**Kick-off: palletizing robot for bagged goods**

The joint purchasing body of the regional water utilities is tendering for robots that take 20 to 30 kg paper bags of lime and soda off pallets and lay them on the belt to the dosing plant. This is still done by hand, and the new lifting rules end that. Mineral works have the same job. We will offer a palletizing robot arm on a pedestal, with a suction gripper, and plan for 500 a year.

What it must do:
- Carry 180 kg at the tool face, gripper included, out to 3195 mm from the slewing axis.
- Slew at 90°/s or more, and serve an arc of at least 160°.
- Pick bags from 0.25 to 1.8 m above the floor, 2.2 m out, and keep them level.
- Find a bag that lies up to 250 mm lower than reported without moving the arm.
- Grip with at least three times a 30 kg bag's weight, and not drop it when power or air fails.
- Offer places to clamp each plant's own attachments up to 450 mm either side of the tool axis.

What it must fit:
- A concrete pad 1250 mm square for the feet.
- 400 V three-phase, air at 6 bar, and a control cabinet that stands apart.
- A tool face to ISO 9409-1-160 with six M10 threads, so that grippers can be tendered separately.
- Trucks with forks 120 × 50 mm, which lift the arm off its pedestal. It may weigh 1250 kg.

Conditions:
- Lime dust and hosing down. Motors, gearing and electronics need IP65.
- ISO 10218 applies. If the control fails, end stops must halt slewing, shoulder and elbow from full speed with the load on.
- Plant fitters must be able to change any motor with hand tools.

The works cost should stay under 48,000 dollars without the cabinet. The tender weighs price most, then spare parts.

**Design reasoning**

**What the reach does to the joints**

The rating sets the load case: 180 kg hung 3195 mm from the slewing axis. I put the shoulder 350 mm forward of that axis, make the link arm 1350 and the forearm 1220 mm, and set the tool axis 280 mm beyond the wrist. With the link arm leaning 85° and the forearm level this gives 350 + 1350 × sin 85° + 1220 + 280 = 3195 mm.

The bags lie from 0.25 to 1.8 m. A pedestal 1170 mm high lifts the shoulder to 1845 mm, level with the stack's top. At 2.2 m out the link arm then leans about 69° for the lowest bag and 18° for the highest, well inside its travel of −50° to 85°.

A bag only has to stay level and turn about the vertical. A six-axis wrist would add a drive at the far end for a movement that nobody needs. A parallelogram would keep the flange level without a motor, but it brings two rows of rods with open pivots into lime dust. I take five driven axes: slewing (A1), shoulder (A2), elbow (A3), wrist pitch (A5) and tool rotation (A6). The control makes A5 cancel the lean of the other two.

**Torque, and why the shoulder gets help**

Every axis has a bought brake servomotor and a cycloidal reducer. Two motor sizes serve all five, which keeps the spares list short. Rated torque is motor torque × ratio × 0.85:

- A1: 27 × 237.5 × 0.85 = 5.45 kN m. It carries no weight, only inertia. I estimate 3900 kg m², so the reducer's peak of 12 kN m gives 3.1 rad/s² and full speed in 0.6 s. The motor's 4400 rpm would allow 111°/s; I rate it at 105.
- A3: 27 × 219 × 0.85 = 5.0 kN m. The load takes 180 × 9.81 × 1.5 = 2.65 kN m, and with wrist and forearm I estimate 4.4.
- A5: 11 × 141 × 0.85 = 1.3 kN m, against 180 × 9.81 × 0.28 = 0.49 from the load.
- A6: 11 × 108 × 0.85 = 1.0 kN m, for inertia only.

A2 is the hard one. The load alone asks for 180 × 9.81 × 2.845 = 5.0 kN m, and with the arm's own weight I estimate 11.1. The same motor at 236:1 gives 5.4. A drive of twice the size would cost more and load the column further, so I balance the arm.

A coil spring with the right force, 26.5 kN rising to 38 over 239 mm, would hold about 15 kJ. At some 140 J/kg that is over 100 kg of wire. An oil cylinder on two 0.75 l gas accumulators weighs about 40 kg. Its rod side has π/4 × (56² − 32²) = 1659 mm². At 230 bar it pulls 38 kN on a lever of 191 mm, or 7.3 kN m. That leaves A2 about 3.8 kN m.

**Iron near the floor, aluminium far out**

Base, column and link arm are sand castings in ductile iron; forearm and swing frame are sand castings in A356. At 500 a year patterns pay for themselves, while weldments would need jigs and stress relief for every curved box. The cost aim decides this. Faces that carry reducers and motors are machined, most of them from 4 mm of stock. The elbow's spigot bore in the link arm is cut from the solid, so that shrinkage does not enter the distance between the axes.

The link arm stays iron because its bending shows at the full length of the forearm, and iron has more than twice aluminium's modulus. The forearm holds about 15 l of metal. In iron it would weigh some 66 kg more, and A3 would lose about half of its reserve of 0.6 kN m.

The pedestal is welded from 150 × 150 × 6 mm tube under a 30 mm plate. Milling so large a frame flat is expensive, so the top stays as welded, and a pack of shims under each of the base's eight M24 bolts takes up the error. Static tipping is about 13 kN m; doubled for braking, the worst bolt sees about 14 kN.

**Getting cables and air past the turning joints**

A loop outside A1 would sweep the floor area, so A1 and A6 have hollow reducers, with their motors beside the axis on a spur stage. The harness lies as a loose bow in the base and rises through a 98 mm tube. At A6 a bought swivel passes bus, network and compressed air.

The suction hose is 60 mm across. It finds no room in A6's 60 mm tube, which the swivel fills, nor in A1's tube beside the 52 mm conduit. Large swivels would solve that at a price. I run the hose outside, on a mast and stand-offs, with 980 mm between the elbow clamps where the straight arm needs 850. It limits A1 to 180° and A6 to ±90°, which is enough for pallets and belt.

**The head that finds the bag**

Feeling for a low bag with the whole arm is slow and risks bursting it. A pneumatic slide with 300 mm of stroke does it instead. Its 40 mm cylinder lifts with 686 N, against about 490 N of head and bag. Two 25 mm rods run in plain bushes 95 mm apart. At 0.5 m/s a shock absorber takes ½ × 50 × 0.5² + 1244 × 0.015 = 25 J of its 58.

The blower stands inside the pedestal, and a relief valve holds 200 mbar. On the lip's 266 mm opening this gives 1.1 kN, 3.8 times a 30 kg bag. If the blower trips, a check valve keeps the vacuum until the paper has leaked it away; the valve on the head stays open without air. So spring-closed jaws, opened by air, must reach under each lifted bag. Locked valves hold the slide, and spring brakes hold the arm. Two slotted rails, each 1 m long, take the plants' attachments.

**When the control fails**

Slewing stores the most energy: the load alone has ½ × 180 × (3.195 × 1.83)² = 3.1 kJ, and I estimate 6.5 with arm and rotor. A rigid lug would pass that on as a blow. Instead a striker shoves a loose steel tube along a groove in the base. At the groove's end the tube folds by 59 mm at about 125 kN, which takes 7.4 kJ. It is replaced through a shaft under the junction lid. The sliding tube also lets A1 turn ±185°, which a fixed lug could not.

A2 and A3 have polyurethane buffers on cast lugs. The finger that meets A2's takes the drive's peak and the arm's weight, 75 kN, at 110 MPa; A3's lugs are still to be calculated. Neither axis has a stop for a run at full speed. Crush tubes must replace the buffers, sized for that run with the motor still pushing; the lugs must be calculated for it too, and the 85° that the full reach needs must remain. The balancer needs a longer stroke for this, as its piston meets the gland less than 5° further on.

**Assembly and service**

The A1 reducer goes into the column, then onto the base, and both onto the pedestal. Link arm, forearm and a bench-built wrist follow, with their reducers already fitted. The balancer is pinned in near its shortest and charged only then, so nobody works against 26 kN. Gripper, harness, hose and lids close the job. Each motor sits on a pilot with four screws and two plugs. The arm must be propped first, at A2 also against the balancer's pull, and at A2, A3 and A5 the oil drained.

**Check against the brief**

- 180 kg at 3195 mm: the drives' torque is enough by calculation; A3 has the least reserve, about 12 %. The reducers' bearings under the tilting load are to be tested, and the castings' stress and fatigue worked out before release.
- Slewing speed: met, 105°/s for the 90 asked. Arc: met, 180° with the hose on, for 160°.
- Bag heights at 2.2 m, held level: met, with A2 as above; A5 cancels a forearm dip of 75° for the lowest bag and 20° for the highest, and can cancel 120°.
- Low bags: met, 300 mm for 250.
- Grip: 3.8 times by calculation, for three. Paper leaks, so whether the blower keeps 200 mbar on a bag is to be tested. Holding after a power cut is missed: suction alone cannot do it for long, and the jaws are still to be drawn and tested.
- Attachments: met, 500 mm either side for 450.
- Pad: the feet fit, 1120 mm over them on 1250. The anchors stand 87 mm from its edge, and their hold there must still be worked out. The hose bows out to about 850 mm from the axis, and that space must stay clear.
- Supply: met, with motors and blower for 400 V, the cylinder sized for 6 bar and sockets for a cabinet that stands apart. Tool face: met, six M10 on a 160 mm circle.
- Forks: met, with tunnels of 136 × 66 mm for 120 × 50. Arm mass: met by calculation, about 1090 kg of 1250, to be weighed.
- IP65: specified for motors, plugs, gear chambers, resolver box, blower and the gripper's electronics; to be tested. The usual IP55 blower would let lime dust in. Motors and panel sockets must be bought to IP65 too, which their purchase texts don't name yet. Base, column well and link arm are open, and drain.
- End stops: slewing missed. The tube halts it on paper only if the drive's power is cut, with the crush force to be tested. Without the control's limit, a motor still pushing at its peak of 80 N m gives 80 × 237.5 × 0.85 = 16.2 kN m and would add 16.2 × 0.059 / 0.298 = 3.2 kJ, more than the tube has left. It must fold by at least 6.5 / (125 − 16.2 / 0.298) = 0.092 m, so a longer tube, groove and shaft are still to be worked out. Shoulder and elbow missed: a full-speed run there depends on the control. So ISO 10218 is not yet met, and its other clauses are still to be assessed.
- Motor change: met, with hexagon keys of 5, 6, 8 and 10 mm and the arm propped; the axis must then be zeroed again with a probe.
- Cost: not costed, so staying under 48,000 dollars isn't shown; bought parts, castings, machining and assembly must be priced before release. Castings, two motor sizes, the unmilled pedestal and the hose without swivels serve it.

One more weak spot is the link arm's lowest corner. The wall is 13 to 17 mm thick there and no riser can stand on it, so the first castings get an ultrasonic test.

The model that follows lacks the jaws, the longer slewing tube with its groove and shaft, the crush tubes and new lugs of shoulder and elbow, and the balancer's longer stroke. Release waits for all of them, for a crash of the three stops at full speed, loaded, and for a cut of power and air with a leaking bag in the grip.

design.py (build123d, millimetres) builds the pieces and their assembly, and ends with product, the parts list, where each made piece names the folder of its shop programs. Its other words: bodies: what moves as one, the first standing still; joins: how the copies of a body hold; joints: a tree, each at 0 in the pose drawn; stops: copies that meet at the end of a range; loops: pins that close a linkage; couples: gears, screws, belts and cables; followers: pushed along until they touch; cables: drawn only; order: each copy with the way it comes from, and how far; show: about six seconds of the product at work; stands: false if it is held, hung or bolted down; mounted: what a wall, door or bench holds; slack: loose by nature, but captive; pushed: stays until it is moved on; yearly: how many are made in a year; spec: the ratings, loads, sizes and flows of such a product; drives: what moves each axis; tools: tool points with their payload; unit: two parts of one bought reducer or screw; harnesses: wires and cables with their ends, holds and runs, cut to length; tolerances: datums, sizes and fits that matter, by piece. Part 1 of 6:

FILE: design.py
"""Five-axis palletizing arm, 180 kg at 3195 mm, on its pedestal and with a suction gripper for bags."""

import functools
import math
from typing import NamedTuple

from build123d import *


# ---------------------------------------------------------------- axes and pose
DECK = 1170  # floor to the underside of the base
A2_X, A2_Z = 350, 675
LINK_LENGTH, ARM_LENGTH = 1350, 1220
A6_X, FLANGE_Z = 280, -250
SLEW, LEAN, ELBOW = 90, -20, 20  # A1 from the base's front, the link arm from upright, the forearm from square to it
DRAFT = 0.035  # 2 degrees
STOCK = 4  # on the faces and in the bores of castings that are machined
PITCH = {3: 0.5, 4: 0.7, 5: 0.8, 6: 1, 8: 1.25, 10: 1.5, 12: 1.75, 16: 2, 24: 3}
SOCKET_HEAD = {3: (5.5, 2.5), 4: (7, 3), 5: (8.5, 4), 6: (10, 5), 8: (13, 6), 10: (16, 8), 12: (18, 10), 16: (24, 14)}  # ISO 4762: head, key
CLEARANCE = {3: 3.4, 4: 4.5, 5: 5.5, 6: 6.6, 8: 9, 10: 11, 12: 13.5, 16: 17.5, 24: 25}


# ---------------------------------------------------------------- reducers and motors
class Reducer(NamedTuple):
    """A cycloidal reducer. Heights count from the carrier's face."""
    carrier: float
    body: float
    flange: float
    start: float  # the case begins
    seat: float  # the case's screws bear
    shoulder: float  # the case lies on its housing
    length: float
    bore: float
    crank: float  # radius on which the three eccentric shafts stand
    sun: float  # radius of the input gear
    case_circle: float
    case_count: int
    case_screw: tuple
    hub_circle: float
    hub_angles: tuple
    hub_screw: tuple
    ratio: float
    kg: float


class Motor(NamedTuple):
    """A brake servomotor with a resolver. Heights count from the flange's face."""
    square: float
    flange: float
    pilot: float
    circle: float
    screw: tuple
    body: float
    length: float
    cap: float
    overall: float
    shaft: float
    shaft_length: float
    collar: float  # length of the shaft's shoulder
    key: tuple  # width, height over the shaft, length
    end_screw: int
    seal: tuple  # DIN 3760, on the shaft's shoulder: outside, width
    kg: float


EVERY_20, EVERY_30 = tuple(range(10, 360, 20)), tuple(range(15, 360, 30))
BETWEEN_MOTOR_SCREWS = tuple(quarter + turn for quarter in range(0, 360, 90) for turn in (-20, 0, 20))
R1 = Reducer(372, 430, 490, 12, 42, 134, 146, 110, 132, 75, 460, 20, (12, 110), 316, EVERY_20, (16, 60), 50, 125)
R2 = Reducer(290, 345, 408, 12, 34, 68, 135, 54, 82, 14, 378, 24, (12, 55), 244, BETWEEN_MOTOR_SCREWS, (16, 55), 236, 78)
R3 = Reducer(232, 275, 326, 8, 22, 47, 112, 0, 66, 12, 300, 24, (10, 45), 186, EVERY_30, (16, 55), 219, 44)
R5 = Reducer(160, 192, 232, 8, 20, 42, 88, 40, 46, 9, 212, 16, (8, 40), 132, BETWEEN_MOTOR_SCREWS, (10, 45), 141, 16)
R6 = Reducer(186, 220, 262, 7, 19, 42, 72, 68, 66, 46, 242, 16, (8, 40), 124, EVERY_30, (8, 25), 27, 15)
FIT = 0.04  # play of a pilot in its H7 seat
PRESS, PIN_PRESS = 0.03, 0.07  # a bearing's outer ring or a dowel in a through hole, and the rear pin, are this much larger than their holes
LARGE_RING, SMALL_RING, TUBE_RINGS = (80, 3), (64, 3), {"A1": (105, 3), "A6": (65, 2)}  # O-rings: bore, cord
SQUEEZED, RING_GROOVE, TUBE_RING_Z = 0.8, {2: 2.65, 3: 4.15}, 18  # share of the cord that is left; width of its groove
ECCENTRIC = 2
ROWS, DISCS, HOLD_FLANGE, SPUR_GEARS, HUB_THREAD = (0.28, 0.79), (0.41, 0.545, 0.68), (0.69, 0.88), (0.9, 0.99), 0.33  # shares of a reducer's length
MAIN_MOTOR = Motor(190, 16, 180, 215, (12, 40), 174, 205, 146, 245, 28, 75, 15, (8, 3, 50), 8, (47, 7), 27)
WRIST_MOTOR = Motor(128, 12, 110, 130, (8, 25), 122, 200, 104, 236, 19, 50, 8, (6, 2.5, 32), 6, (37, 7), 11)
MOTOR_PILOT_LENGTH, MOTOR_SEAT = 3.5, 4
SOCKET_OUT, SOCKET_APART, SOCKET_BACK = 22, 21, 56  # the motors' sockets: beside the body, from the middle, from the end


class Stage(NamedTuple):
    """The spur stage ahead of a hollow reducer, and the tube that takes the cables through it."""
    module: float
    pinion: int
    wheel: int
    width: float
    hub: float  # of the pinion
    pinion_length: float
    spigot: float  # the wheel's bore
    rest: float  # the wheel lies this far above the reducer
    circle: float
    screw: tuple
    sink: float  # the recess for the wheel's screws
    angle: float  # where the motor stands
    tube: tuple  # bore, length, collar, collar's height
    seal: tuple  # outside, width
    washer: tuple  # outside, thickness


S1 = Stage(3, 20, 95, 25, 48, 64, 132, 14, 160, (8, 25), 11, 167, (98, 260, 130, 6), (130, 12), (40, 4))
S6 = Stage(2, 25, 100, 16, 40, 46, 82, 10, 100, (6, 16), 7, 70, (60, 136, 82, 4), (85, 8), (32, 3))
BACKLASH = 0.04  # a gear; they are bought with ground flanks, for their 13 m/s, and leave 0.04 of play at full reach
WHEEL_SCREWS = 6
END_SCREW = 20  # into a motor's shaft, through the pinion's washer

# ---------------------------------------------------------------- oil and zeroing
# Each gear chamber has a drain at its lowest place and a filler above its oil
OIL_PLUG, SMALL_PLUG = (16, 1.5, 10, 8), (10, 1, 8, 5)  # DIN 906: thread, pitch, length, key
DRAINS = {R1: ((100, 120), OIL_PLUG, 26), R6: ((82, 60), SMALL_PLUG, 12)}  # in the carrier's face: radius and angle, plug, the hole that it is reached through; that of A1 lies beside the conduit's bow
A1_GAUGE, A2_GAUGE, A3_GAUGE, A5_GAUGE, A6_GAUGE = (264, -65), (228, -35), (184, 75), (140, -80), (155, -125)  # radius, angle
A1_ZEROED, A3_ZEROED = -90, -70  # where these are zeroed; A2 is zeroed upright, and A5 and A6 straight
GAUGE_SPAN, A6_GAUGE_SPAN, GAUGE_THREAD, GAUGE_GAP = 56, 75, 16, 2  # from the cartridge's seat to the notch's; the pin's lift at rest
NOTCH_HEAD, NOTCH_SHANK, NOTCH_CONE = (16, 6), (8, 9), 6
SPOT_FACE, SPOT_DEPTH = 22, 3  # cartridges and notches stand on faces milled with their joint's seats
GAUGE_SHIM = (10.2, 16, 3)  # on the link arm, shims are picked to set the gap: bore, outside, mean thickness

# ---------------------------------------------------------------- pedestal
TABLE, TUBE, TUBE_WALL, TUBE_CORNER = 1040, 150, 6, 12
TOP_THICKNESS, FOOT, FOOT_THICKNESS, ANCHOR_SPACING, ANCHOR_HOLE = 30, 240, 15, 196, 18
BRACE_Z = 565  # middle of the lower rails
SHIM, SHIM_SLOT, SHIM_THICKNESS = 70, 26, 3  # the top stays as welded; a pack under each bolt is picked until the base lies on all eight within 0.05
TOP_Z = DECK - SHIM_THICKNESS - TOP_THICKNESS
LEG_SPACING, LEG_LENGTH = TABLE - TUBE - 10, TOP_Z - FOOT_THICKNESS
RAIL_LENGTH = LEG_SPACING - TUBE
STOOL, STOOL_THICKNESS, STOOL_HEIGHT, STOOL_TUBE, STOOL_WALL = 380, 10, 330, 50, 3
DECK_HOLE, VENT = 80, 6  # the top closes the base, but for a hole under the A1 oil drain
BLOWER_FEET, BLOWER_FOOT, BLOWER_D, BLOWER_MOTOR, BLOWER_AXIS = (140, 300), 6, 400, 260, 215
BLOWER_PORT, PIPE_THREAD, PIPE_BORE = (-250, 90, 62), (59.6, 2.309, 20), 48  # the mouth of its inlet; G2: diameter, pitch, length
RELIEF_LENGTH, CHECK_LENGTH, FILTER_LENGTH, FILTER_BOWL, SPIGOT = 80, 60, 170, (150, 230), 50  # in a row on the inlet

# ---------------------------------------------------------------- base
BASE_FLANGE = [(378, 110, 150), (415, 195, 60), (415, 285, 40), (285, 415, 40), (-285, 415, 40), (-415, 285, 40)]
BASE_PAD = [(409, 205, 10), (409, 282, 30), (282, 409, 30), (205, 409, 10), (205, 370, 15), (370, 205, 15)]
PAD_HEIGHT, FLANGE_TOP, BOLT_SEAT = 6, 34, 31
BOLT_CIRCLE, BOLT_ANGLES = 920, (35, 55, 125, 145, 215, 235, 305, 325)  # eight M24
DOWELS, DOWEL, DOWEL_SUNK, SWORD_FLATS, SWORD_NECK = [(-300, 300), (300, -300)], (16, 50), 20, 10, 22  # one round and one flat-sided pin
# height, front, half width of the front, half length of the flank, flank
BASE_ROWS = [(20, 358, 150, 212, 410), (60, 332, 152, 188, 404), (130, 292, 155, 155, 392), (182, 264, 155, 130, 381), (200, 246, 148, 117, 364), (212, 205, 120, 97, 300)]
BASE_WALL, BASE_ROOF = 12, 181
A1_Z, A1_BOSS, A1_RECESS = 216, 424, 6  # the carrier's face
FORK_Y, FORK_WIDTH, FORK_Z, FORK_HEIGHT, FORK_CORNER = 288, 136, 142, 66, 22
RECESS_X, RECESS_WIDTH, RECESS_Z = 222, 130, 95
TOWER_BACK, TOWER_FRONT, TOWER_TOP, TOWER_WIDTH, TOWER_WALL, TOWER_ROOF = -412, -244, 332, 270, 9, 203  # the junction box
SHELF_RADIUS, SHELF_WIDTH = 251, 264  # the tower's top reaches over the drag stop
NOTCH_PAD, NOTCH_PAD_Z = 24, TOWER_TOP + SPOT_DEPTH
TOWER_RESTS = [(-388, -121), (-388, 121), (-239, 112)]  # with the notch's pad they carry the casting on the mill, and are then milled off
# The drag stop: a striker under the A1 ring shoves a crush tube along a curved groove, whose ends stop it 186 degrees to either side.
# In an overrun the tube folds, and is then replaced through the shaft under the lid
STOP_RADIUS, STOP_FLOOR = 298, 218
CRUSH_TUBE, CRUSH_ARC, TRIGGER, STOP_PLATE = (50, 4), 10.5, 8, (60, 12)  # outside, wall; half the angle between the plates' faces; the holes where the first fold starts; side, thickness
GROOVE, GROOVE_HEIGHT, GROOVE_ARC, STOP_SHAFT = (266, 334), 68, 31.5, (-334, -261, 130)  # radii; half its angle; back, front, width
STRIKER_WAY = (327, 234, 262)  # the slot that the striker passes: radius, from, to
WING, WING_Z = [(-372, 130), (-280, 203, 14), (-194, 141)], (140, 208, 302)  # the groove's ends stand out of the tower: plan; foot, knee and top
STRIKER_REACH, STRIKER_NOSE, STRIKER_BODY, STRIKER_ARC, STRIKER_THICKNESS = 322, 44, 262, 50, 20  # the tube's peak of 154 kN bends the nose with 760 MPa; it yields at 1200
STRIKER_DOWEL = (16, 40)  # four stand in two notches of the A1 case, so that the screws take no shear
PANEL_WIDTH, PANEL_Z, PANEL_HEIGHT, SHEET = 260, 187, 280, 4
LID = [(-415, 135, 6), (-330, 135, 20), (-255, 70, 12)]
LID_THICKNESS, LID_SCREWS = 6, [(-350, -118), (-350, 118)]
POWER_SOCKET, SOCKET_ROW = (0, -44), -96  # on the panel, from its middle
NETWORK_SOCKET, TOOL_SOCKET, AIR_INLET, DATA_SOCKET, EARTH_STUD = ((u, SOCKET_ROW) for u in range(-88, 89, 44))
BASE_EARTH, DECK_EARTH = (-262, 60, 186), (-485, -150)  # inside the base, on the pedestal
EARTH_WASHER, M8_WASHER, M10_WASHER = (8.4, 15, 0.8), (8.4, 16, 1.6), (10.5, 20, 2)  # DIN 6798 A and ISO 7089: bore, outside, thickness
POWER_CUTOUT, POWER_SCREWS, MODULE_PITCH = (112, 35), (130, 32), 14.7  # heavy-duty bulkhead housing of size 24B, with a frame for six modules
ROUND_SOCKET, AIR_THREAD = 20, 16

# ---------------------------------------------------------------- column: x forward, y to the left, z from the underside of the base
# x, right, left, bottom, top, left edge of the top
COLUMN_ROWS = [(-530, -150, 45, 622, 658, 36), (-521, -168, 66, 594, 682, 55), (-495, -177, 84, 552, 705, 70), (-445, -178, 108, 505, 713, 92), (-350, -162, 158, 440, 698, 140), (-240, -150, 198, 392, 682, 178),
               (-100, -142, 220, 372, 688, 186), (20, -118, 214, 372, 724, 150), (150, -62, 182, 380, 812, 96), (250, -50, 152, 402, 878, 84), (350, -50, 128, 440, 896, 84), (450, -50, 108, 482, 874, 76),
               (520, -50, 92, 535, 818, 66), (560, -48, 76, 604, 746, 56), (572, -44, 62, 650, 700, 48)]
WELL_ROWS = [(-498, -150, 54, 590, 676, 44), (-480, -158, 72, 560, 690, 60), (-440, -160, 92, 522, 696, 78), (-340, -146, 146, 454, 680, 130), (-240, -135, 183, 440, 666, 165), (-100, -127, 205, 440, 672, 172), (20, -102, 199, 440, 706, 138), (150, -46, 166, 440, 790, 84), (215, -36, 146, 450, 820, 74)]
CHIN_ROWS = [(190, -34, 146, 452, 600, 120), (260, -34, 132, 428, 580, 110), (350, -34, 106, 458, 560, 90), (410, -34, 84, 486, 560, 70)]  # the well goes on under the A2 motor
WELL_MOUTH = [(-350, -120, 40), (-20, -92, 40), (45, 20, 50), (-20, 150, 40), (-270, 150, 30), (-350, 100, 40)]
SIDE_WINDOW = [(-305, 505, 15), (-120, 505, 15), (-45, 605, 15), (-258, 595, 15)]
FOOT_Z = A1_Z + R1.shoulder
COLUMN_FOOT = [(0, FOOT_Z - STOCK), (R1.flange / 2, FOOT_Z - STOCK), (R1.flange / 2, 402, 22), (150, 444, 60), (0, 448)]
CHAMBER_TOP, A1_MOTOR_Z, A1_PAD_CORNER = 408, 455, 30
A1_GAUGE_Z = NOTCH_PAD_Z + GAUGE_SPAN
SIDE_LUGS, SIDE_LUG_RADIUS, SIDE_LUG_Z = (-115, A1_GAUGE[1]), A1_GAUGE[0], (A1_GAUGE_Z + SPOT_DEPTH - GAUGE_THREAD, A1_GAUGE_Z + SPOT_DEPTH)
# A flinger on the cable tube sheds water and dust over a collar into a gutter, which drains through the right wall; the hollow under the A2 motor has a drain of its own
COLLAR, GUTTER, WELL_DRAIN, CHIN_DRAIN = [(78, 430), (76, 447), (62, 455)], (188, 438), (30, 24), (260, 396, 16)  # corners; diameter, floor; width, height; x, z, diameter
FLINGER, FLINGER_Z = (136, 6), 459
WALL_TOOLING = [(-245, 520), (-240, 575)]  # they hold the casting down on the mill
A1_LEVEL_Z, A1_FILLER, A1_FILLER_Z = 394, (-30, 110), 460
TAIL_REST, TAIL_REST_D = (-445, -130, 710), 22  # the stump of a post that the casting stands on in the mill
RESTS = [(110, 185, 520), (-90, 199, 645)]  # what is left of two feet that the casting lies on in the mill
CHEEK_RELIEF = 1.5
CHEEK_Y, A2_CARRIER_Y, A2_MOTOR_Y, MOTOR_POCKET = -50, -44, 3, 330
PIVOT_X, PIVOT_Z, PIVOT_FACE = -445, 650, -186
BALANCER_Y = -225
A2_STOP_RADIUS, A2_STOP_Y, A2_STOPS = 250, -78, (-23, 143)  # the buffers' seats; they are met 2 degrees past each end of the range
A2_LUG_Y, A2_FINGER = -100, (69, 86)  # the finger bears the drive's peak and the arm's weight, 75 kN, at 110 MPa
BUFFER, BUFFER_LENGTH = 38, 22
BOX_AT, BOX_TILT = (-398, -65, 500), 16  # middle of the resolver box's back
BOX_LENGTH, BOX_WIDTH, BOX_DEPTH, BOX_WALL, BOX_LID = 200, 132, 82, 5, 5
BOX_OPENING, ENTRY_Y, ENTRY_HOLE, ENTRY_SQUEEZE = (-72, 66, -48, -10), -33, 5.4, 1.2
GASKET, LID_SPACER, BOX_POST = 3, (4.3, 8, 2), 18  # the lid stops on four spacers, and squeezes the foam by a third; at 0.1 MPa it bows by less than 0.1
BOARD_LENGTH, BOARD_WIDTH, BOARD_THICKNESS, BOARD_Y, STANDOFF = 156, 44, 1.6, 34, 40
BOARD_HOLES = [(-73, 17), (73, 17), (-73, -3), (73, -3), (-6, 4)]
BOARD_SOCKETS, SOCKET_PEG = (-60, -42, -24, -6, 12, 27.5), (3, 2.35, -17.4)  # Micro-Fit 3.0: their pegs' diameter, half spacing and y
BOX_SCREWS, LID_SCREW_INSET = [(-40, 8), (40, 8), (0, 50)], 10
SCREEN_RAIL, SCREEN_SCREWS, BOX_VENT = (12, 3, 8), [(-82, ENTRY_Y), (76, ENTRY_Y)], (50, 45)  # the rail that earths the cables' screens: width, underside, top
CONDUIT_EXIT, CONDUIT_EXIT_D, EXIT_FACE = (-322, 512), 88, -168
MAST_AT, MAST_FOOT, MAST_HEIGHT, MAST_WIDTH, MAST_TOE, MAST_TAB = (-415, 40), 718, 210, 40, 63, 44
MAST_SCREWS, MAST_CLAMP, MAST_STRAP, MAST_BEND = (-33, -50), 26, 6, 10
STRAP = 5  # thickness and inner radius of the bracket
BRACKET_X, BRACKET_Y, BRACKET_Z, BRACKET_SCREWS = -40, -246, 405, 44  # the conduit's bracket on the right
BRACKET_WIDTH, BRACKET_FOOT, BRACKET_HEIGHT, BRACKET_CLAMP = 76, 17, 45, (60, 72)
BASE_CLAMP_PLACE, WELL_BOSSES, WELL_BOSS_Z, AXIS_BOSS = (-200, -60), [(-190, -88), (100, 30)], 452, (-96, 650)  # the last: y and z

# ---------------------------------------------------------------- link arm: z from A2 toward A3
# z, half width, inner face, widest line, outer face, half widths of the inner and the outer face
LINK_ROWS = [(-208, 30, -137, -165, -262, 22, 20), (-197, 68, -126, -165, -280, 54, 46), (-170, 121, -121, -165, -300, 100, 84), (-120, 171, -120, -168, -322, 146, 112), (-60, 200, -120, -175, -344, 170, 126),
             (0, 208, -120, -185, -364, 175, 126), (110, 200, -122, -215, -394, 155, 120), (230, 182, -138, -250, -418, 118, 108), (400, 156, -174, -288, -440, 88, 94), (700, 134, -204, -320, -452, 74, 82),
             (1000, 134, -208, -318, -445, 82, 88), (1170, 148, -213, -296, -425, 110, 108), (1280, 163, -217, -268, -398, 138, 132), (1350, 167, -218, -258, -374, 146, 140), (1420, 152, -218, -254, -346, 132, 128),
             (1475, 111, -219, -250, -320, 95, 92), (1506, 60, -222, -248, -302, 50, 48), (1515, 26, -228, -248, -292, 20, 20)]
LINK_WALL = 13
A2_FACE_Y = A2_CARRIER_Y - R2.shoulder
LINK_HEAD_ROOM = [(1420, 134, -231, -256, -333, 120, 116), (1465, 102, -232, -254, -312, 90, 86), (1492, 52, -236, -254, -300, 44, 42)]
LINK_FOOT = [(0, 100), (216, 100), (216, 198), (150, 240, 120), (0, 250)]  # the foot's outside, about A2
LINK_CUP = [(0, 60), (R2.body / 2 - STOCK, 60), (R2.body / 2 - STOCK, 126), (175, 132), (175, 184, 5), (135, 190, 10), (110, 226, 20), (0, 234)]
ARCH = [(-240, -250), (240, -250), (240, -70), (140, 55, 140), (0, 110, 160), (-130, 50, 60), (-240, 50)]
HEAD_WINDOW = [(-122, 1474, 118), (-122, 1280, 70), (-48, 1205, 45), (48, 1205, 45), (122, 1280, 70), (122, 1474, 118)]
EYE_X, EYE_Z = -200, 28
EAR = [(-120, -42), (-252, -14, 50), (-252, 66, 50), (-120, 165)]
EAR_Y, FORK_GAP = (-160, -294), 53  # the cheeks stay as cast: shims take up their scatter, and the spherical bearing what is left
FORK_SLOT = [(-146, -230), (-146, 84, 30), (-262, 215), (-300, 215), (-300, -230)]
A3_CARRIER_Y, HEAD_WALL, HEAD_SPIGOT = -212, 30, 50
LINK_BOSSES = [(x, y, z) for x in (-58, 58) for y, z in ((-449, 500), (-454, 650))]  # the middles of their faces
BOSS_HOLLOW = (32, 12, 14)  # they are cored from inside, so that the wall stays even: mouth, floor, depth
LINK_PADS = [(240, -424), (1110, -441)]  # for the hose: height, face
PAD_SCREWS, PAD_CLAMP, HOSE_PLATE = (-52, -26), 26, (-68, 44, 38, 10)
LINK_CLIPS = [(300, -170), (1130, -229)]  # for the conduit inside: height, face
A2_FILLER, A2_DRAIN_Y, LINK_EARTH = (-244, 0, 60), -184, (-244, 128, 20)  # y, x, z

# ---------------------------------------------------------------- forearm: x from A3 toward A5
# x, half height, right, widest line, left
ARM_ROWS = [(-170, 26, -85, -40, -14), (-160, 60, -98, -40, -2), (-128, 114, -106, -40, 4), (-70, 157, -114, -42, 6), (0, 172, -125, -46, 6), (110, 168, -140, -52, 6), (230, 153, -146, -58, 6), (420, 132, -142, -62, 5),
            (700, 112, -136, -68, -2), (930, 104, -142, -80, -20), (1080, 110, -156, -92, -46), (1160, 118, -162, -94, -53), (1220, 121, -162, -92, -54), (1275, 108, -156, -90, -54), (1315, 74, -146, -88, -54),
            (1334, 38, -134, -86, -56), (1339, 16, -122, -86, -60)]
ARM_WALL, ARM_ROOM = 10, (70, 1135)
A3_FACE_Y, A3_MOTOR_Y = A3_CARRIER_Y + R3.shoulder, 12
A3_CHAMBER = [(0, 200), (R3.body / 2 - STOCK, 200), (R3.body / 2 - STOCK, 13, 12), (0, 11)]
A3_WALL, A5_WALL = [(0, 200), (168, 200), (168, 128, 6), (146, 112, 10), (146, -20), (0, -20)], [(0, 20), (120, 20), (120, 84, 6), (106, 96, 6), (106, 170), (0, 170)]
LIFTING_LUG = [(-55, 140), (-72, 222, 12), (-118, 222, 12), (-180, 138, 15), (-160, 20)]
A3_STOP_RADIUS, A3_STOPS, A3_LUG_Y = 198, ((131, -140), (352, -177)), -198  # the buffers' seats: angle, y
A3_OIL, A5_FILLER, A5_DRAIN = (160, -62), (-159, 35), (-113, -99)  # radius and y of A3's two ports; y, z; z, y
A5_CARRIER_Y, A5_MOTOR_Y = -4, 36
A5_FACE_Y = A5_CARRIER_Y - R5.shoulder
A5_CHAMBER = [(0, 20), (R5.body / 2 - STOCK, 20), (R5.body / 2 - STOCK, 104, 8), (55, 138, 20), (0, 144)]
ARM_PORTS = [(245, 70, -60, 60), (1065, 56, -200, -95)]  # they carry the core: x, diameter, from y, to y
ARM_BOSSES, NECK_PAD = [(560, -146), (960, -150)], (-109, 1140, -120)  # the pad under the neck: z, x, y
ELBOW_CLIP, CORE_CAP_Y = (270, -58, 154), -151

# ---------------------------------------------------------------- swing frame: from A5
# x, right, left, bottom, top
SWING_ROWS = [(-114, -9, 40, -22, 18), (-104, -9, 56, -58, 46), (-70, -9, 68, -112, 88), (0, -9, 76, -158, 113), (60, -9, 88, -176, 96), (105, -9, 106, -182, 48), (140, -22, 126, -183, -30), (190, -70, 158, -183, -84),
              (260, -95, 190, -183, -103), (330, -88, 200, -183, -104), (378, -50, 182, -183, -105), (398, -12, 146, -183, -108)]
A6_CARRIER_Z = FLANGE_Z + 18
A6_FACE_Z, A6_ROOF, A6_MOTOR_Z = A6_CARRIER_Z + R6.shoulder, -128, -96
A6_HOUSING = [(0, A6_FACE_Z - STOCK), (135, A6_FACE_Z - STOCK), (135, -106, 12), (0, -100)]
EAR_POCKET = 176
PINION_FLOOR, SCREW_RECESS = -156, (24, 5)  # both are milled, and leave 6 over the nearest hole for the A6 case
TOOLING, TOOLING_HOLES = 8.5, [(-30, -128), (112, -150), (108, -78)]  # they hold a casting down on the mill
SWING_POCKET = [(-56, 6, 8), (130, 0, 30), (196, -36, 8), (200, 60), (384, 60), (384, 128, 20), (370, 164, 30), (328, 184, 60), (262, 174, 80), (192, 140, 80), (100, 86, 80), (40, 62, 80), (-56, 50, 8)]  # from below
SWING_POCKET_ROOF = [(-60, -220), (390, -220), (390, -126), (210, -126, 15), (140, -62, 15), (108, -34, 8), (54, -102, 90), (-30, -102, 60), (-60, -90)]
WRIST_BOSS, WRIST_CLIP, A6_FILLER = (A6_X, -138, -136), (205, -62, -78), (A6_X + 50, -62, -96)
SWIVEL_Z, SWIVEL_SCREWS, SWIVEL_BODY, SWIVEL_PIN = -92, [(-50, 0), (50, 0)], (56, 112), (8, 22)  # the swivel in the A6 tube: diameter, length; its drive pin and that pin's radius
TOOL_FLANGE, TOOL_CIRCLE, TOOL_PILOT, TOOL_DOWEL = 200, 160, 100, 10  # ISO 9409-1-160-6-M10

# ---------------------------------------------------------------- counterbalancer: z from the rear pin toward the rod's eye
# Oil on the rod's side, 1659 mm2, stands at 160 bar with the arm upright and 230 to 265 bar at full reach, where 0.4 l has gone into the accumulators.
BARREL, BARREL_BORE, BARREL_Z, PLUG_THREAD, GLAND_THREAD, THREAD_LENGTH = 72, 56, (68, 395), 60, 68, 24  # both threads have a pitch of 2
BARREL_NOSE, BREATHER, ROD_BUSH, WIPER = 12, (8, 1), (36, 20), (42, 5)  # the land for the gland's O-ring, the thread of the dry side's filter, the rod's guide and its wiper
BARREL_FLATS, ROD_FLATS, PISTON_HOLES = (68, 100, 150), (27, 11), 36  # for spanners: across, from, to; across, long; apart
REAR_EYE, REAR_EYE_WIDTH, REAR_EYE_NECK, REAR_BEARING = 130, 62, 84, (50, 80, 40)  # bearing: bore, outside, width
REAR_PIN_SHANK, REAR_PIN_SEAT, REAR_PIN_BOSS, LOCK_NUT = 60, 85, 104, (80, 11)  # 44 kN presses the seat's mouth with 58 MPa, and the fit with 72
REAR_SPACER, END_FLOAT, EYE_WASHER = (60, 19), 0.5, (50, 10)  # outside, length
EYE_SHIMS = 2.4  # a side on average; picked from 0 to 5 so that the rod stands in line with the rear eye
ROD_EYE, ROD_EYE_WIDTH, ROD_EYE_NECK, ROD_EYE_SHANK, ROD_BEARING, EYE_PIN = 94, 42, 38, 78, (40, 62, 22), 118
BALL, BALL_WIDTH = 53, 28  # of the rod's bearing, ISO 12240-1 series E; 44 kN press its liner with 38 MPa
PISTON_ROD, ROD_THREAD, ROD_LENGTH, PISTON_LENGTH = 32, 24, 379, 46
GLAND, GLAND_FLATS, GLAND_END, GLAND_NOSE, PORT_Z = 96, 84, 466, 70, 412
RISER, RISER_HEIGHT, ACCUMULATOR_OUT, GAUGE_OUT, SEALING_RING = (40, 52), 74, 98, 78, 1.5
ACCUMULATOR, ACCUMULATOR_LENGTH, PORT_THREAD, SMALL_PORT = 120, 172, 18, 12  # ports have a pitch of 1.5
GAUGE, BOOT_LENGTH = 63, 42
GREASE_NIPPLE_D = 8  # thread, major diameter
GREASE_NIPPLE_DEEP = 5.5  # length of the thread
GREASE_NIPPLE_AF = 9  # hexagon, across flats
GREASE_NIPPLE_BODY = 3  # height of the hexagon
GREASE_NIPPLE_ANGLE = 0  # the head's lean from the thread's axis
GREASE_NIPPLE_Z = 3  # height at which the head's axis leaves the thread's
GREASE_NIPPLE_OUT = 0  # along the head's axis to its foot
GREASE_NIPPLE_HEAD = 6.5  # diameter of the head's bead, which the coupler grips
GREASE_NIPPLE_PITCH = 1
END_PLATE, END_PLATE_THICKNESS, PIN_SCREWS, KEEPER_SCREWS = 118, 8, 26, (-9, -32)

# ---------------------------------------------------------------- gripper: from the flange, x along its rails
FRAME_LENGTH, FRAME_WIDTH, FRAME_HEIGHT, PLATE, TOP_PLATE = 250, 340, 390, 10, 15
APRON_HEIGHT, APRON = 68, 10
SIDE_DOWEL = (8, 24)  # two a side carry the frame: a swing at 1 g with the slide out shears each with 1.9 kN, and an emergency stop with 5.4, at 110 MPa
PROFILE, PROFILE_CORE, PROFILE_SLOT, PROFILE_LIP = 30, 6.8, 8.2, 2.2  # 30 x 60, slot 8
LONG_RAIL, CROSS_RAIL_X, OUTRIGGER, OUTRIGGER_Z = 1000, 110, 540, -128
CYLINDER, CYLINDER_BORE, STROKE, CYLINDER_SCREWS, CYLINDER_ROD = 54.5, 40, 300, 38, 12  # ISO 21287
# Each end of the slide has a shock absorber for 58 J, whose collar is the stop
ABSORBER, ABSORBER_STROKE, ABSORBERS, RESERVE = (20, 1.5, 95), 15, [(-20, 42), (20, 42)], 2  # thread, pitch, length; the piston stays this far off its caps
CYLINDER_LENGTH = 45 + STROKE + 2 * RESERVE
AIR_PORT, THROTTLE_LENGTH, SWITCH_X, SWITCH = (9.7, 0.907, 6), 26, -14, (5, 26)  # G1/8: diameter, pitch, length
# Each rod runs in two plain bushes 95 apart: the 122 N m of a swing at 1 g with the slide out press them with 2 MPa, and bend the rod with 80
GUIDE, GUIDE_X, GUIDE_PILOT, GUIDE_BUSH = 25, 66, 5, (28, 25)
HOUSING, HOUSING_Z, HOUSING_FLANGE, BUSH_CIRCLE = 36, (-76, 44), (56, 8), 46  # of the bushes, from the floor plate's top
CROSSHEAD, CROSSHEAD_THICKNESS, CROSSHEAD_Z = [(31, 36, 3), (-16, 50, 14), (-16, 82, 14), (16, 82, 10), (58, 50, 12)], 12, -42  # it joins the rods' tops round the cylinder
YOKE, YOKE_THICKNESS, YOKE_Z = (190, 100), 15, -470
GUIDE_LENGTH = CROSSHEAD_Z - YOKE_Z + GUIDE_PILOT
CYLINDER_SHOULDER, CYLINDER_THREAD = 7 + RESERVE, 19  # M10 x 1.25
COUPLER, COUPLER_LENGTH = 24, -YOKE_Z - FRAME_HEIGHT - CYLINDER_SHOULDER
SPACER, SPACER_BORE, SPACER_LENGTH, SPACER_SPACING = 18, 10, 35, (2 * GUIDE_X, 76)
HEAD_THICKNESS, HEAD_Z = 20, YOKE_Z - YOKE_THICKNESS - SPACER_LENGTH
HEAD_PLATE = [(155, 155, 70), (-155, 155, 70), (-155, -155, 70), (-62, -155, 15), (-62, -290, 15), (62, -290, 15), (62, -155, 15), (155, -155, 70)]
BELL, BELL_WALL, BELL_HEIGHT, SCREEN, SCREEN_THICKNESS, LIP = 300, 14, 95, 282, 4, 344  # 200 mbar on the lip's 266 lifts 1.1 kN, 3.8 times a bag of 30 kg
BELL_SCREWS = 6  # the bell's face is set with flange sealant
DUCT, DUCT_Y, VALVE_END, VALVE_SCREWS, VALVE_AXIS = 50, -98, -350, [(x, y) for x in (-48, 48) for y in (-180, -260)], 35
CAMERA, CAMERA_Y = (90, 420, 100), 470
ISLAND_AT, ISLAND_SCREWS = (20, -150), 60  # the solenoid valves on the right plate
TERMINAL, SENSOR_AT, VACUUM_SWITCH_AT = (60, 150, 96), (-120, 100), (-70, -92)
ANGLE, ANGLE_SCREW, RAIL_CAP = (30, 4, 58), 18, 4  # the brackets between the rails: leg, thickness, height
CENTRING_RING, RING_SEAT, CABLE_WINDOW = (90, 11), 5.1, 43

# ---------------------------------------------------------------- clamps: bores, their heights over the foot, length of the stud
HOSE, CONDUIT, THIN_CONDUIT, CLAMP_WIDTH = 60, 52, 36, 22
BASE_CLAMP, AXIS_CLAMP = ([(CONDUIT, 140)], 14), ([(CONDUIT, -AXIS_BOSS[0])], 14)
WELL_CLAMP, LEAD_CLAMP, GRIPPER_CLAMP = ([(24, 80)], 14), ([(11, 90)], 10), ([(16, 90)], 10)
WRIST_CLAMP, CONDUIT_CLAMP = ([(THIN_CONDUIT, 34)], 14), ([(CONDUIT, 45)], 14)
MAST_HOSE_CLAMP, HOSE_CLAMP, TWIN_CLAMP = ([(HOSE, 44)], 16), ([(HOSE, 86)], 10), ([(THIN_CONDUIT, 34), (HOSE, 104)], 14)


# ---------------------------------------------------------------- helpers
SUBTRACT, INTERSECT = Mode.SUBTRACT, Mode.INTERSECT
ON_FLOOR = (Align.CENTER, Align.CENTER, Align.MIN)
FRONT = Plane.YZ  # y and z across, along +x
SIDE = Plane.XZ  # x and z across, along -y


def polar(radius, angle, centre=(0, 0)):
    return centre[0] + radius * math.cos(math.radians(angle)), centre[1] + radius * math.sin(math.radians(angle))


def circle_of(d, count, start=0):
    return [polar(d / 2, start + 360 * k / count) for k in range(count)]


def grid_of(across, along):
    return [(x, y) for x in (-across / 2, across / 2) for y in (-along / 2, along / 2)]


def up(z, x=0, y=0):
    return Plane((x, y, z), (1, 0, 0), (0, 0, 1))


def down(z, x=0, y=0):
    return Plane((x, y, z), (1, 0, 0), (0, 0, -1))


def left(y, x=0, z=0):
    return Plane((x, y, z), (1, 0, 0), (0, 1, 0))


def right(y, x=0, z=0):
    return Plane((x, y, z), (1, 0, 0), (0, -1, 0))


def ahead(x, y=0, z=0):
    return Plane((x, y, z), (0, 1, 0), (1, 0, 0))


def behind(x, y=0, z=0):
    return Plane((x, y, z), (0, -1, 0), (-1, 0, 0))


def tangent(angle, radius, y, way, centre=(0, 0)):
    """A plane through a joint's axis that looks round it, one way or the other."""
    (x, z), (dx, dz) = polar(radius, angle, centre), polar(way, angle + 90)
    return Plane((x, y, z), (0, 1, 0), (dx, 0, dz))


def sector(inner, outer, first, last, centre=(0, 0), radius=8):
    return [polar(inner, first, centre), (*polar(outer, first, centre), radius), (*polar(outer, last, centre), radius), polar(inner, last, centre)]


def outline(corners):
    """A flat face through corners (u, v) or (u, v, radius)."""
    ends, edges = [], []
    for before, here, after in zip(corners[-1:] + corners[:-1], corners, corners[1:] + corners[:1]):
        p = Vector(*here[:2])
        a, b = ((Vector(*q[:2]) - p).normalized() for q in (before, after))
        radius = here[2] if len(here) > 2 else 0
        half = math.acos(max(-1, min(1, a.dot(b)))) / 2
        ends.append((p + a * (radius / math.tan(half)), p + b * (radius / math.tan(half))))
        if radius:
            edges.append(Edge.make_three_point_arc(ends[-1][0], p + (a + b).normalized() * (radius / math.sin(half) - radius), ends[-1][1]))
    edges += [Edge.make_line(p[1], q[0]) for p, q in zip(ends, ends[1:] + ends[:1]) if (p[1] - q[0]).length > 1e-6]
    return Face(Wire(edges))


def slab(corners, start, end, plane=Plane.XY):
    return Solid.extrude(plane.offset(start) * outline(corners), plane.z_dir * (end - start))


def turned(profile, plane=Plane.XY):
    """A solid of revolution about the plane's normal, from corners (radius, height) or (radius, height, edge radius)."""
    return Solid.revolve(Plane(plane.origin, plane.x_dir, -plane.y_dir) * outline(profile), 360, Axis(plane.origin, plane.z_dir))


def rod(d, start, end, plane=Plane.XY, at=(0, 0)):
    return Solid.make_cylinder(d / 2, abs(end - start), Plane(plane.from_local_coords((*at, min(start, end))), plane.x_dir, plane.z_dir))


def sleeve(outer, inner, start, end, plane=Plane.XY):
    return turned([(inner / 2, start), (outer / 2, start), (outer / 2, end), (inner / 2, end)], plane)


def rectangle(u0, u1, v0, v1, radius=0):
    return [(u0, v0, radius), (u1, v0, radius), (u1, v1, radius), (u0, v1, radius)]


def block(x0, x1, y0, y1, z0, z1, radius=0):
    return slab(rectangle(x0, x1, y0, y1, radius), z0, z1)


def both_sides(half):
    """Corners on the side of positive v, and their mirror image."""
    return half + [(c[0], -c[1], *c[2:]) for c in half[::-1] if c[1]]


def even(rows, count):
    """Rows at even steps, on curves that pass through the given ones and never overshoot them."""
    steps = [math.hypot(b[0] - a[0], max(abs(v - u) for u, v in zip(a[1:], b[1:]))) for a, b in zip(rows, rows[1:])]
    rates = [[(v - u) / h for u, v in zip(a, b)] for a, b, h in zip(rows, rows[1:], steps)]
    slopes = [rates[0], *([2 * p * q / (p + q) if p * q > 0 else 0 for p, q in zip(a, b)] for a, b in zip(rates, rates[1:])), rates[-1]]
    out = []
    for i in range(count):
        s, k = i * sum(steps) / (count - 1), 0
        while k < len(steps) - 1 and s > steps[k]:
            s, k = s - steps[k], k + 1
        t, h = s / steps[k], steps[k]
        out.append([(1 + 2 * t) * (1 - t) ** 2 * a + t * (1 - t) ** 2 * h * p + t * t * (3 - 2 * t) * b + t * t * (t - 1) * h * q for a, b, p, q in zip(rows[k], rows[k + 1], slopes[k], slopes[k + 1])])
    return out


def blended(corners):
    """A closed wire through corners (u, v, blend): each corner is rounded off over that length of its sides."""
    points = [Vector(u, v) for u, v, _ in corners]
    count, edges = len(corners), []

    def foot(k, other):
        side, mine = points[other] - points[k], corners[k][2]
        wanted = mine + corners[other][2]
        return points[k] + side.normalized() * (mine / (1 + (wanted / (0.9 * side.length)) ** 4) ** 0.25)

    for k in range(count):
        ahead = (k + 1) % count
        if corners[k][2]:
            edges.append(Edge.make_bezier(foot(k, k - 1), points[k], foot(k, ahead)))
        edges.append(Edge.make_line(foot(k, ahead), foot(ahead, k)))
    return Wire(edges)


def sculpted(rows, section, plane, count=30):
    """A smooth solid along the plane's normal. Each row is a station and the sizes from which section() draws the corners there."""
    return Solid.make_loft([plane.offset(row[0]) * blended(section(*row[1:])) for row in even(rows, count)])


def gear_outline(module, teeth):
    """Involute teeth of 20 degrees, with a tooth on the x axis."""
    pitch = module * teeth / 2
    base, root, tip = pitch * math.cos(math.radians(20)), pitch - 1.25 * module, pitch + module

    def half_tooth(r):
        pressure = math.acos(min(1, base / r))
        return math.degrees((math.pi * module / 2 - BACKLASH) / (2 * pitch) + math.tan(math.radians(20)) - math.radians(20) - math.tan(pressure) + pressure)

    radii, edges = [max(base, root) + (tip - max(base, root)) * f for f in (0, 0.15, 0.5, 1)], []
    for middle in (360 * k / teeth for k in range(teeth)):
        for side in (-1, 1):
            flank = [polar(r, middle + side * half_tooth(r)) for r in radii]
            edges.append(Edge.make_spline([Vector(*p) for p in flank]))
            if root < base:
                edges.append(Edge.make_line(polar(root, middle + side * half_tooth(root)), flank[0]))
        edges.append(Edge.make_line(polar(tip, middle - half_tooth(tip)), polar(tip, middle + half_tooth(tip))))
        edges.append(Edge.make_line(polar(root, middle + half_tooth(root)), polar(root, middle + 360 / teeth - half_tooth(root))))
    return Face(Wire(edges))


class Holes(NamedTuple):
    """Like holes from a plane that looks out of the work. depth is that of the thread or of the full diameter."""
    plane: Plane
    at: list
    d: float
    depth: float
    kind: str = "drill"  # or "tap", "ream"
    sink: tuple = (0, 0)  # counterbore: diameter, depth
    above: float = 0  # rough metal over the plane
    pitch: float = 0  # if not coarse
    spare: float = 2  # drilled beyond the reamer

    @property
    def lead(self):
        return self.pitch or PITCH[self.d]

    @property
    def drill(self):
        return {"tap": lambda: round((self.d - self.lead) * 20) / 20, "ream": lambda: round(self.d, 1) - 0.25, "drill": lambda: self.d}[self.kind]()

    @property
    def drill_depth(self):
        return self.depth + {"tap": lambda: 3 * self.lead, "ream": lambda: self.spare, "drill": lambda: 0}[self.kind]()


class Seat(NamedTuple):
    """A round seat sunk into a plane that looks out of the work; with no depth, a face."""
    plane: Plane
    d: float
    depth: float
    cored: float = 0  # the hole that is there before
    above: float = 0  # rough metal over the plane
    lead_in: float = 0


def drilled(*groups):
    cutters = []
    for h in groups:
        wide, deep = h.sink if h.sink[0] else (h.d, 0)
        steps = [(wide / 2, h.above + 0.5), *([(wide / 2, -deep), (h.d / 2, -deep)] if deep else []), (h.d / 2, -h.depth)]
        steps = dict.fromkeys([*steps, (h.drill / 2, -h.depth), (h.drill / 2, -h.drill_depth)])
        cutter = turned([(0, h.above + 0.5), *steps, (0, -h.drill_depth - 0.3 * h.drill)])
        cutters += [cutter.moved(h.plane.location * Pos(*at)) for at in h.at]
    return cutters


def bored(*seats):
    cutters = []
    for s in seats:
        r = s.d / 2
        mouth = [(r + s.lead_in, s.above + 0.5), (r + s.lead_in, 0), (r, -s.lead_in)] if s.lead_in else [(r, s.above + 0.5)]
        cutters.append(turned([(0, s.above + 0.5), *mouth, (r, -s.depth), (0, -s.depth)], s.plane))
    return cutters


def ring_step(seat, ring, hole, gap=0):
    """The step in a seat's floor, round its oil hole, where an O-ring seals against the face that stands gap above the floor."""
    return Seat(seat.plane.offset(-seat.depth), ring[0] + 2 * ring[1] + 0.4, SQUEEZED * ring[1] - gap, hole)


def motor_seats(name, plane, m, ring, hole):
    seat = Seat(plane, m.pilot, MOTOR_SEAT, hole, lead_in=1)
    return {name: seat, f"{name} ring": ring_step(seat, ring, hole, MOTOR_SEAT - MOTOR_PILOT_LENGTH)}


def through(holes, plane, thickness, sink=(0, 0)):
    """The clearance holes that go with tapped ones."""
    return Holes(plane, holes.at, CLEARANCE[holes.d], thickness + 1, sink=sink)


def oil_port(name, plane, plug, way, length, above=0):
    """The thread for a plug, and the way on from it into the chamber."""
    d, pitch, deep, _ = plug
    return {name: Holes(plane, CENTRE, d, deep + 4, "tap", pitch=pitch, above=above), f"{name} way": Holes(plane, CENTRE, way, length)}


def gauge_tap(plane, gauge, thickness):
    return Holes(plane, [polar(*gauge)], 10, thickness + 3, "tap")


def notch_hole(plane, gauge, turn=0):
    return Holes(plane, [polar(gauge[0], gauge[1] + turn)], NOTCH_SHANK[0], NOTCH_SHANK[1] + 1, "ream", spare=0)


def spot_face(plane, gauge, turn=0):
    """Its floor lies in the plane."""
    return Seat(Plane(plane.from_local_coords((*polar(gauge[0], gauge[1] + turn), SPOT_DEPTH)), plane.x_dir, plane.z_dir), SPOT_FACE, SPOT_DEPTH)


def case_holes(r):
    return circle_of(r.case_circle, r.case_count, 180 / r.case_count)


def hub_holes(r):
    return [polar(r.hub_circle / 2, angle) for angle in r.hub_angles]


def case_taps(r, plane):
    d, length = r.case_screw
    return Holes(plane, case_holes(r), d, length - (r.shoulder - r.seat) + 3, "tap")


def motor_taps(m, plane):
    d, length = m.screw
    return Holes(plane, circle_of(m.circle, 4, 45), d, length - m.flange + 3, "tap")


def motor_place(stage):
    return polar(stage.module * (stage.pinion + stage.wheel) / 2, stage.angle)

def hexagon(flats, start, end, plane=Plane.XY):
    return slab(circle_of(flats / math.cos(math.radians(30)), 6), start, end, plane)


def ring(radius, cord, z):
    return Solid.make_torus(radius, cord / 2, Plane.XY.offset(z))


def section(profile):
    """Half the section of a turned piece, to revolve about z."""
    return SIDE * outline(profile)


class Plate(NamedTuple):
    """A flat piece on z = 0."""
    corners: list  # or a diameter
    thickness: float
    cut: tuple = ()  # holes that the laser cuts: (diameter, places)
    windows: tuple = ()
    holes: tuple = ()  # drilled after it
    seats: tuple = ()


def plate(p):
    with BuildPart() as piece:
        with BuildSketch():
            add(outline(p.corners)) if isinstance(p.corners, list) else Circle(p.corners / 2)
            for d, places in p.cut:
                with Locations(*places):
                    Circle(d / 2, mode=SUBTRACT)
            for window in p.windows:
                add(outline(window), mode=SUBTRACT)
        extrude(amount=p.thickness)
        if p.holes or p.seats:
            add(bored(*p.seats) + drilled(*p.holes), mode=SUBTRACT)
    return piece.part


def centred(length, width, radius=0):
    return rectangle(-length / 2, length / 2, -width / 2, width / 2, radius)


def tapped_through(thickness, places, d):
    return Holes(up(thickness), places, d, thickness + 2 * PITCH[d], "tap")


class Turning(NamedTuple):
    """A piece about z. Threads stand at their major diameter."""
    profile: list
    grooves: tuple = ()  # mouth diameter, bottom diameter, from, to
    threads: tuple = ()  # male, diameter, pitch, from its mouth, to
    holes: tuple = ()


def turning(t):
    with BuildPart() as piece:
        revolve(section(t.profile), Axis.Z)
        for mouth, bottom, start, end in t.grooves:
            mouth += math.copysign(0.2, mouth - bottom)
            revolve(section(rectangle(min(mouth, bottom) / 2, max(mouth, bottom) / 2, start, end)), Axis.Z, mode=SUBTRACT)
        if t.holes:
            add(drilled(*t.holes), mode=SUBTRACT)
    return piece.part


# ---------------------------------------------------------------- base
CENTRE = [(0, 0)]
BOLTS = [polar(BOLT_CIRCLE / 2, angle) for angle in BOLT_ANGLES]
BASE_PADS = [[(x * c[0], y * c[1], c[2]) for c in BASE_PAD] for x in (1, -1) for y in (1, -1)]
NOTCH_PAD_AT = polar(A1_GAUGE[0], A1_GAUGE[1] + A1_ZEROED)
BASE_SEATS = {
    "notch": Seat(up(NOTCH_PAD_Z, *NOTCH_PAD_AT), NOTCH_PAD + 4, 0, above=STOCK),
    **{f"rest {k}": Seat(up(TOWER_TOP, *at), NOTCH_PAD + 4, 0, above=SPOT_DEPTH + STOCK) for k, at in enumerate(TOWER_RESTS, 1)},
    "top": Seat(up(A1_Z + A1_RECESS), A1_BOSS + 10, 0, 96, STOCK),
    "carrier": Seat(up(A1_Z + A1_RECESS), R1.carrier, A1_RECESS, 96, lead_in=1),
    "tube": Seat(up(A1_Z), S1.tube[2] + 0.2, S1.tube[3], 96),
    "screw heads": Seat(down(BASE_ROOF), 360, 0, 96, STOCK)}
BASE_HOLES = {
    "bolts": Holes(up(FLANGE_TOP), BOLTS, CLEARANCE[24], FLANGE_TOP + 1, sink=(48, FLANGE_TOP - BOLT_SEAT)),
    "dowels": Holes(up(FLANGE_TOP), DOWELS, DOWEL[0], FLANGE_TOP + 1, "ream"),
    "carrier": Holes(up(A1_Z), hub_holes(R1), CLEARANCE[16], A1_Z - BASE_ROOF + 1),
    "panel": Holes(behind(TOWER_BACK, 0, PANEL_Z), [(x, y) for x in (-118, 118) for y in (-128, 0, 122)], 6, 12, "tap"),
    "lid": Holes(up(TOWER_TOP), LID_SCREWS, 8, 16, "tap"),
    "drain": Holes(up(A1_Z), [polar(*DRAINS[R1][0])], DRAINS[R1][2], A1_Z - BASE_ROOF + 1),
    "notch": notch_hole(up(NOTCH_PAD_Z), A1_GAUGE, A1_ZEROED),
    "earth": Holes(behind(*BASE_EARTH), CENTRE, 8, 14, "tap"),
    "clip": Holes(down(BASE_ROOF - STOCK, *BASE_CLAMP_PLACE), CENTRE, 10, 15, "tap")}


def base_section(front, shoulder, flank, side):
    return both_sides([(front, shoulder, 40), (flank, side, 22), (-flank, side, 22), (-front, shoulder, 40)])


def fork_tunnels(wall=0):
    return [slab(rectangle(y - FORK_WIDTH / 2 - wall, y + FORK_WIDTH / 2 + wall, FORK_Z - FORK_HEIGHT / 2 - wall, FORK_Z + FORK_HEIGHT / 2 + wall, FORK_CORNER + wall), -400, 400, FRONT) for y in (-FORK_Y, FORK_Y)]


def front_recess(wall=0):
    return extrude(up(RECESS_Z - wall) * outline(rectangle(RECESS_X + 4 - wall, 420, -RECESS_WIDTH / 2 - wall, RECESS_WIDTH / 2 + wall, 20 + wall)), 170, dir=(0, 0, 1), taper=-1.5)


def tower():
    """The junction box, and the groove of the drag stop."""
    half, (foot, knee, top) = TOWER_WIDTH / 2, WING_Z
    with BuildPart() as wings:
        add(slab(both_sides(WING), foot, top))
        add(slab([(-half, foot), (half, foot), (half + knee - foot, knee), (half + knee - foot, top), (foot - knee - half, top), (foot - knee - half, knee)], TOWER_BACK, 0, FRONT), mode=INTERSECT)
    with BuildPart() as groove:
        revolve(section(rectangle(*GROOVE, STOP_FLOOR, STOP_FLOOR + GROOVE_HEIGHT, 3)), Axis.Z)
        add(slab([(0, 0), *(polar(-TOWER_BACK, 180 + side * GROOVE_ARC) for side in (-1, 1))], 0, TOWER_TOP), mode=INTERSECT)
    with BuildPart() as box:
        add(slab([(-half - 6, 20), (half + 6, 20), (half, TOWER_TOP), (-half, TOWER_TOP)], TOWER_BACK, TOWER_FRONT, FRONT))
        add([wings.part, block(-300, -222, -SHELF_WIDTH / 2, SHELF_WIDTH / 2, top - 6, TOWER_TOP, 6)])
        add([rod(2 * SHELF_RADIUS, A1_Z - 10, TOWER_TOP), rod(2 * STRIKER_WAY[0], *STRIKER_WAY[1:]), groove.part], mode=SUBTRACT)
        add(block(*STOP_SHAFT[:2], -STOP_SHAFT[2] / 2, STOP_SHAFT[2] / 2, STRIKER_WAY[2] - 6, TOWER_TOP, 8), mode=SUBTRACT)
        add(block(-GROOVE[0] - 6, -SHELF_RADIUS + 2, -12, 12, STOP_FLOOR - 1, STOP_FLOOR + 8), mode=SUBTRACT)  # the groove drains here
        add([rod(NOTCH_PAD, TOWER_TOP, NOTCH_PAD_Z + STOCK, at=at) for at in (NOTCH_PAD_AT, *TOWER_RESTS)])
    return box.part


@functools.cache
def base_skin():
    with BuildPart() as skin:
        add(sculpted(BASE_ROWS, base_section, Plane.XY, 12))
        extrude(up(PAD_HEIGHT) * outline(both_sides(BASE_FLANGE)), FLANGE_TOP - PAD_HEIGHT, dir=(0, 0, 1), taper=2)
        add([slab(pad, -STOCK, PAD_HEIGHT) for pad in BASE_PADS])
        add(turned([(0, 190), (A1_BOSS / 2 + 1, 190), (A1_BOSS / 2, A1_Z + A1_RECESS + STOCK), (0, A1_Z + A1_RECESS + STOCK)]))
        add(tower())
    return skin.part


@functools.cache
def base_rooms():
    """What the cores leave open."""
    inside = [(z - 30 * (z < 30), front - 15, shoulder - 5, flank - 8, side - BASE_WALL) for z, front, shoulder, flank, side in BASE_ROWS[:4]]
    inside[-1] = (BASE_ROOF - STOCK, *inside[-1][1:])
    with BuildPart() as room:
        add(sculpted(inside, base_section, Plane.XY, 8))
        add([*fork_tunnels(10), front_recess(10)], mode=SUBTRACT)
        add(rod(96, 100, 260))
        half = TOWER_WIDTH / 2 - 28
        add(slab([(-440, 68), (-390, 68), (-390, 26), (-200, 26), (-200, BASE_ROOF - STOCK - 8), (BASE_EARTH[0], BASE_ROOF - STOCK - 8), (BASE_EARTH[0], TOWER_ROOF), (-335 - TOWER_WALL, TOWER_ROOF), (-335 - TOWER_WALL, 360), (-395, 360), (-395, 302), (-440, 302)], -half, half, SIDE))
    return [room.part, *fork_tunnels(), front_recess()]


@functools.cache
def base_casting():
    with BuildPart() as casting:
        add(base_skin())
        add(base_rooms(), mode=SUBTRACT)
    return casting.part


def make_base():
    with BuildPart() as base:
        add(base_casting())
        split(bisect_by=Plane.XY, keep=Keep.TOP)  # the four pads
        add(bored(*BASE_SEATS.values()), mode=SUBTRACT)
        add(drilled(*BASE_HOLES.values()), mode=SUBTRACT)
    return base.part


# ---------------------------------------------------------------- rotating column
A2_AT = (A2_X, A2_Z)
A1_MOTOR_AT = motor_place(S1)
BOX_PLANE = Plane(BOX_AT, (0, -1, 0), (-math.cos(math.radians(BOX_TILT)), 0, -math.sin(math.radians(BOX_TILT))))
A2_BUFFERS = [tangent(angle, A2_STOP_RADIUS, A2_STOP_Y, way, A2_AT) for angle, way in zip(A2_STOPS, (1, -1))]
A2_NOTCH_Y = A2_LUG_Y + SPOT_DEPTH
COLUMN_SEATS = {
    "gauge": spot_face(up(A1_GAUGE_Z), A1_GAUGE),
    "notch": spot_face(right(A2_NOTCH_Y, *A2_AT), A2_GAUGE),
    "foot": Seat(down(FOOT_Z), R1.flange + 8, 0, R1.body - 2 * STOCK, STOCK),
    "A1 case": Seat(down(FOOT_Z), R1.body, 14, R1.body - 2 * STOCK, lead_in=1),
    "seal face": Seat(down(CHAMBER_TOP - 2), 170, 0, 116, STOCK),
    "seal": Seat(down(CHAMBER_TOP - 2), S1.seal[0], S1.seal[1], 116, lead_in=1),
    **motor_seats("A1 motor", up(A1_MOTOR_Z, *A1_MOTOR_AT), MAIN_MOTOR, LARGE_RING, 76),
    "A2 carrier": Seat(right(CHEEK_Y - CHEEK_RELIEF, *A2_AT), R2.carrier, A2_CARRIER_Y - CHEEK_Y + CHEEK_RELIEF, 70, lead_in=2.5),
    **{f"rest {k}": Seat(left(y, x, z), 38, 0, above=R1.flange / 2 - y) for k, (x, y, z) in enumerate(RESTS, 1)},
    "A2 motor face": Seat(left(A2_MOTOR_Y, *A2_AT), 296, 0, 70, STOCK),
    **motor_seats("A2 motor", left(A2_MOTOR_Y, *A2_AT), MAIN_MOTOR, LARGE_RING, 70),
    "pin face": Seat(right(PIVOT_FACE, PIVOT_X, PIVOT_Z), REAR_PIN_BOSS + 6, 0, REAR_PIN_SHANK - 2 * STOCK, STOCK),
    "pin": Seat(right(PIVOT_FACE, PIVOT_X, PIVOT_Z), REAR_PIN_SHANK, REAR_PIN_SEAT, REAR_PIN_SHANK - 2 * STOCK, lead_in=1)}
COLUMN_SEATS["A2 carrier ring"] = ring_step(COLUMN_SEATS["A2 carrier"], LARGE_RING, 70)
COLUMN_HOLES = {
    "side lugs": Holes(up(SIDE_LUG_Z[1]), [polar(SIDE_LUG_RADIUS, SIDE_LUGS[0]), polar(SIDE_LUG_RADIUS, SIDE_LUGS[1] + 4)], TOOLING, 18),
    "stop lugs": Holes(right(A2_LUG_Y, *A2_AT), [polar(262, A2_STOPS[0] - 6), polar(262, A2_STOPS[1] + 6)], TOOLING, 82),
    "wall": Holes(right(-154), WALL_TOOLING, TOOLING, 26),
    "A1 case": case_taps(R1, down(FOOT_Z)),
    "A1 motor": motor_taps(MAIN_MOTOR, up(A1_MOTOR_Z, *A1_MOTOR_AT)),
    "A2 carrier": Holes(left(A2_MOTOR_Y, *A2_AT), hub_holes(R2), CLEARANCE[16], A2_MOTOR_Y - A2_CARRIER_Y + 1, sink=(26, 17)),
    "A2 motor": motor_taps(MAIN_MOTOR, left(A2_MOTOR_Y, *A2_AT)),
    "front buffer": Holes(A2_BUFFERS[0], CENTRE, 8, 15, "tap"),
    "rear buffer": Holes(A2_BUFFERS[1], CENTRE, 8, 15, "tap"),
    "box": Holes(BOX_PLANE, BOX_SCREWS, 6, 10, "tap"),
    "mast": Holes(up(MAST_FOOT, *MAST_AT), [(x, 0) for x in MAST_SCREWS], 8, 16, "tap"),
    "bracket": Holes(right(BRACKET_Y, BRACKET_X, BRACKET_Z), [(-BRACKET_SCREWS / 2, 0), (BRACKET_SCREWS / 2, 0)], 8, 14, "tap"),
    "clips": Holes(up(WELL_BOSS_Z), WELL_BOSSES, 10, 15, "tap"),
    "axis clip": Holes(right(AXIS_BOSS[0] - 28, 0, AXIS_BOSS[1]), CENTRE, 10, 31, "tap"),
    "drain": Holes(down(CHIN_DRAIN[1], CHIN_DRAIN[0]), CENTRE, CHIN_DRAIN[2], 38),
    **oil_port("level", left(R1.flange / 2, 0, A1_LEVEL_Z), OIL_PLUG, 10, 38),
    **oil_port("filler", up(A1_FILLER_Z, *A1_FILLER), OIL_PLUG, 10, A1_FILLER_Z - CHAMBER_TOP + 1),
    "pin screw": Holes(up(TAIL_REST[2]), [TAIL_REST[:2]], 10, TAIL_REST[2] - PIVOT_Z - REAR_PIN_SHANK / 2 + 4, "tap"),
    "gauge": gauge_tap(up(A1_GAUGE_Z), A1_GAUGE, GAUGE_THREAD),
    "notch": notch_hole(right(A2_NOTCH_Y, *A2_AT), A2_GAUGE)}
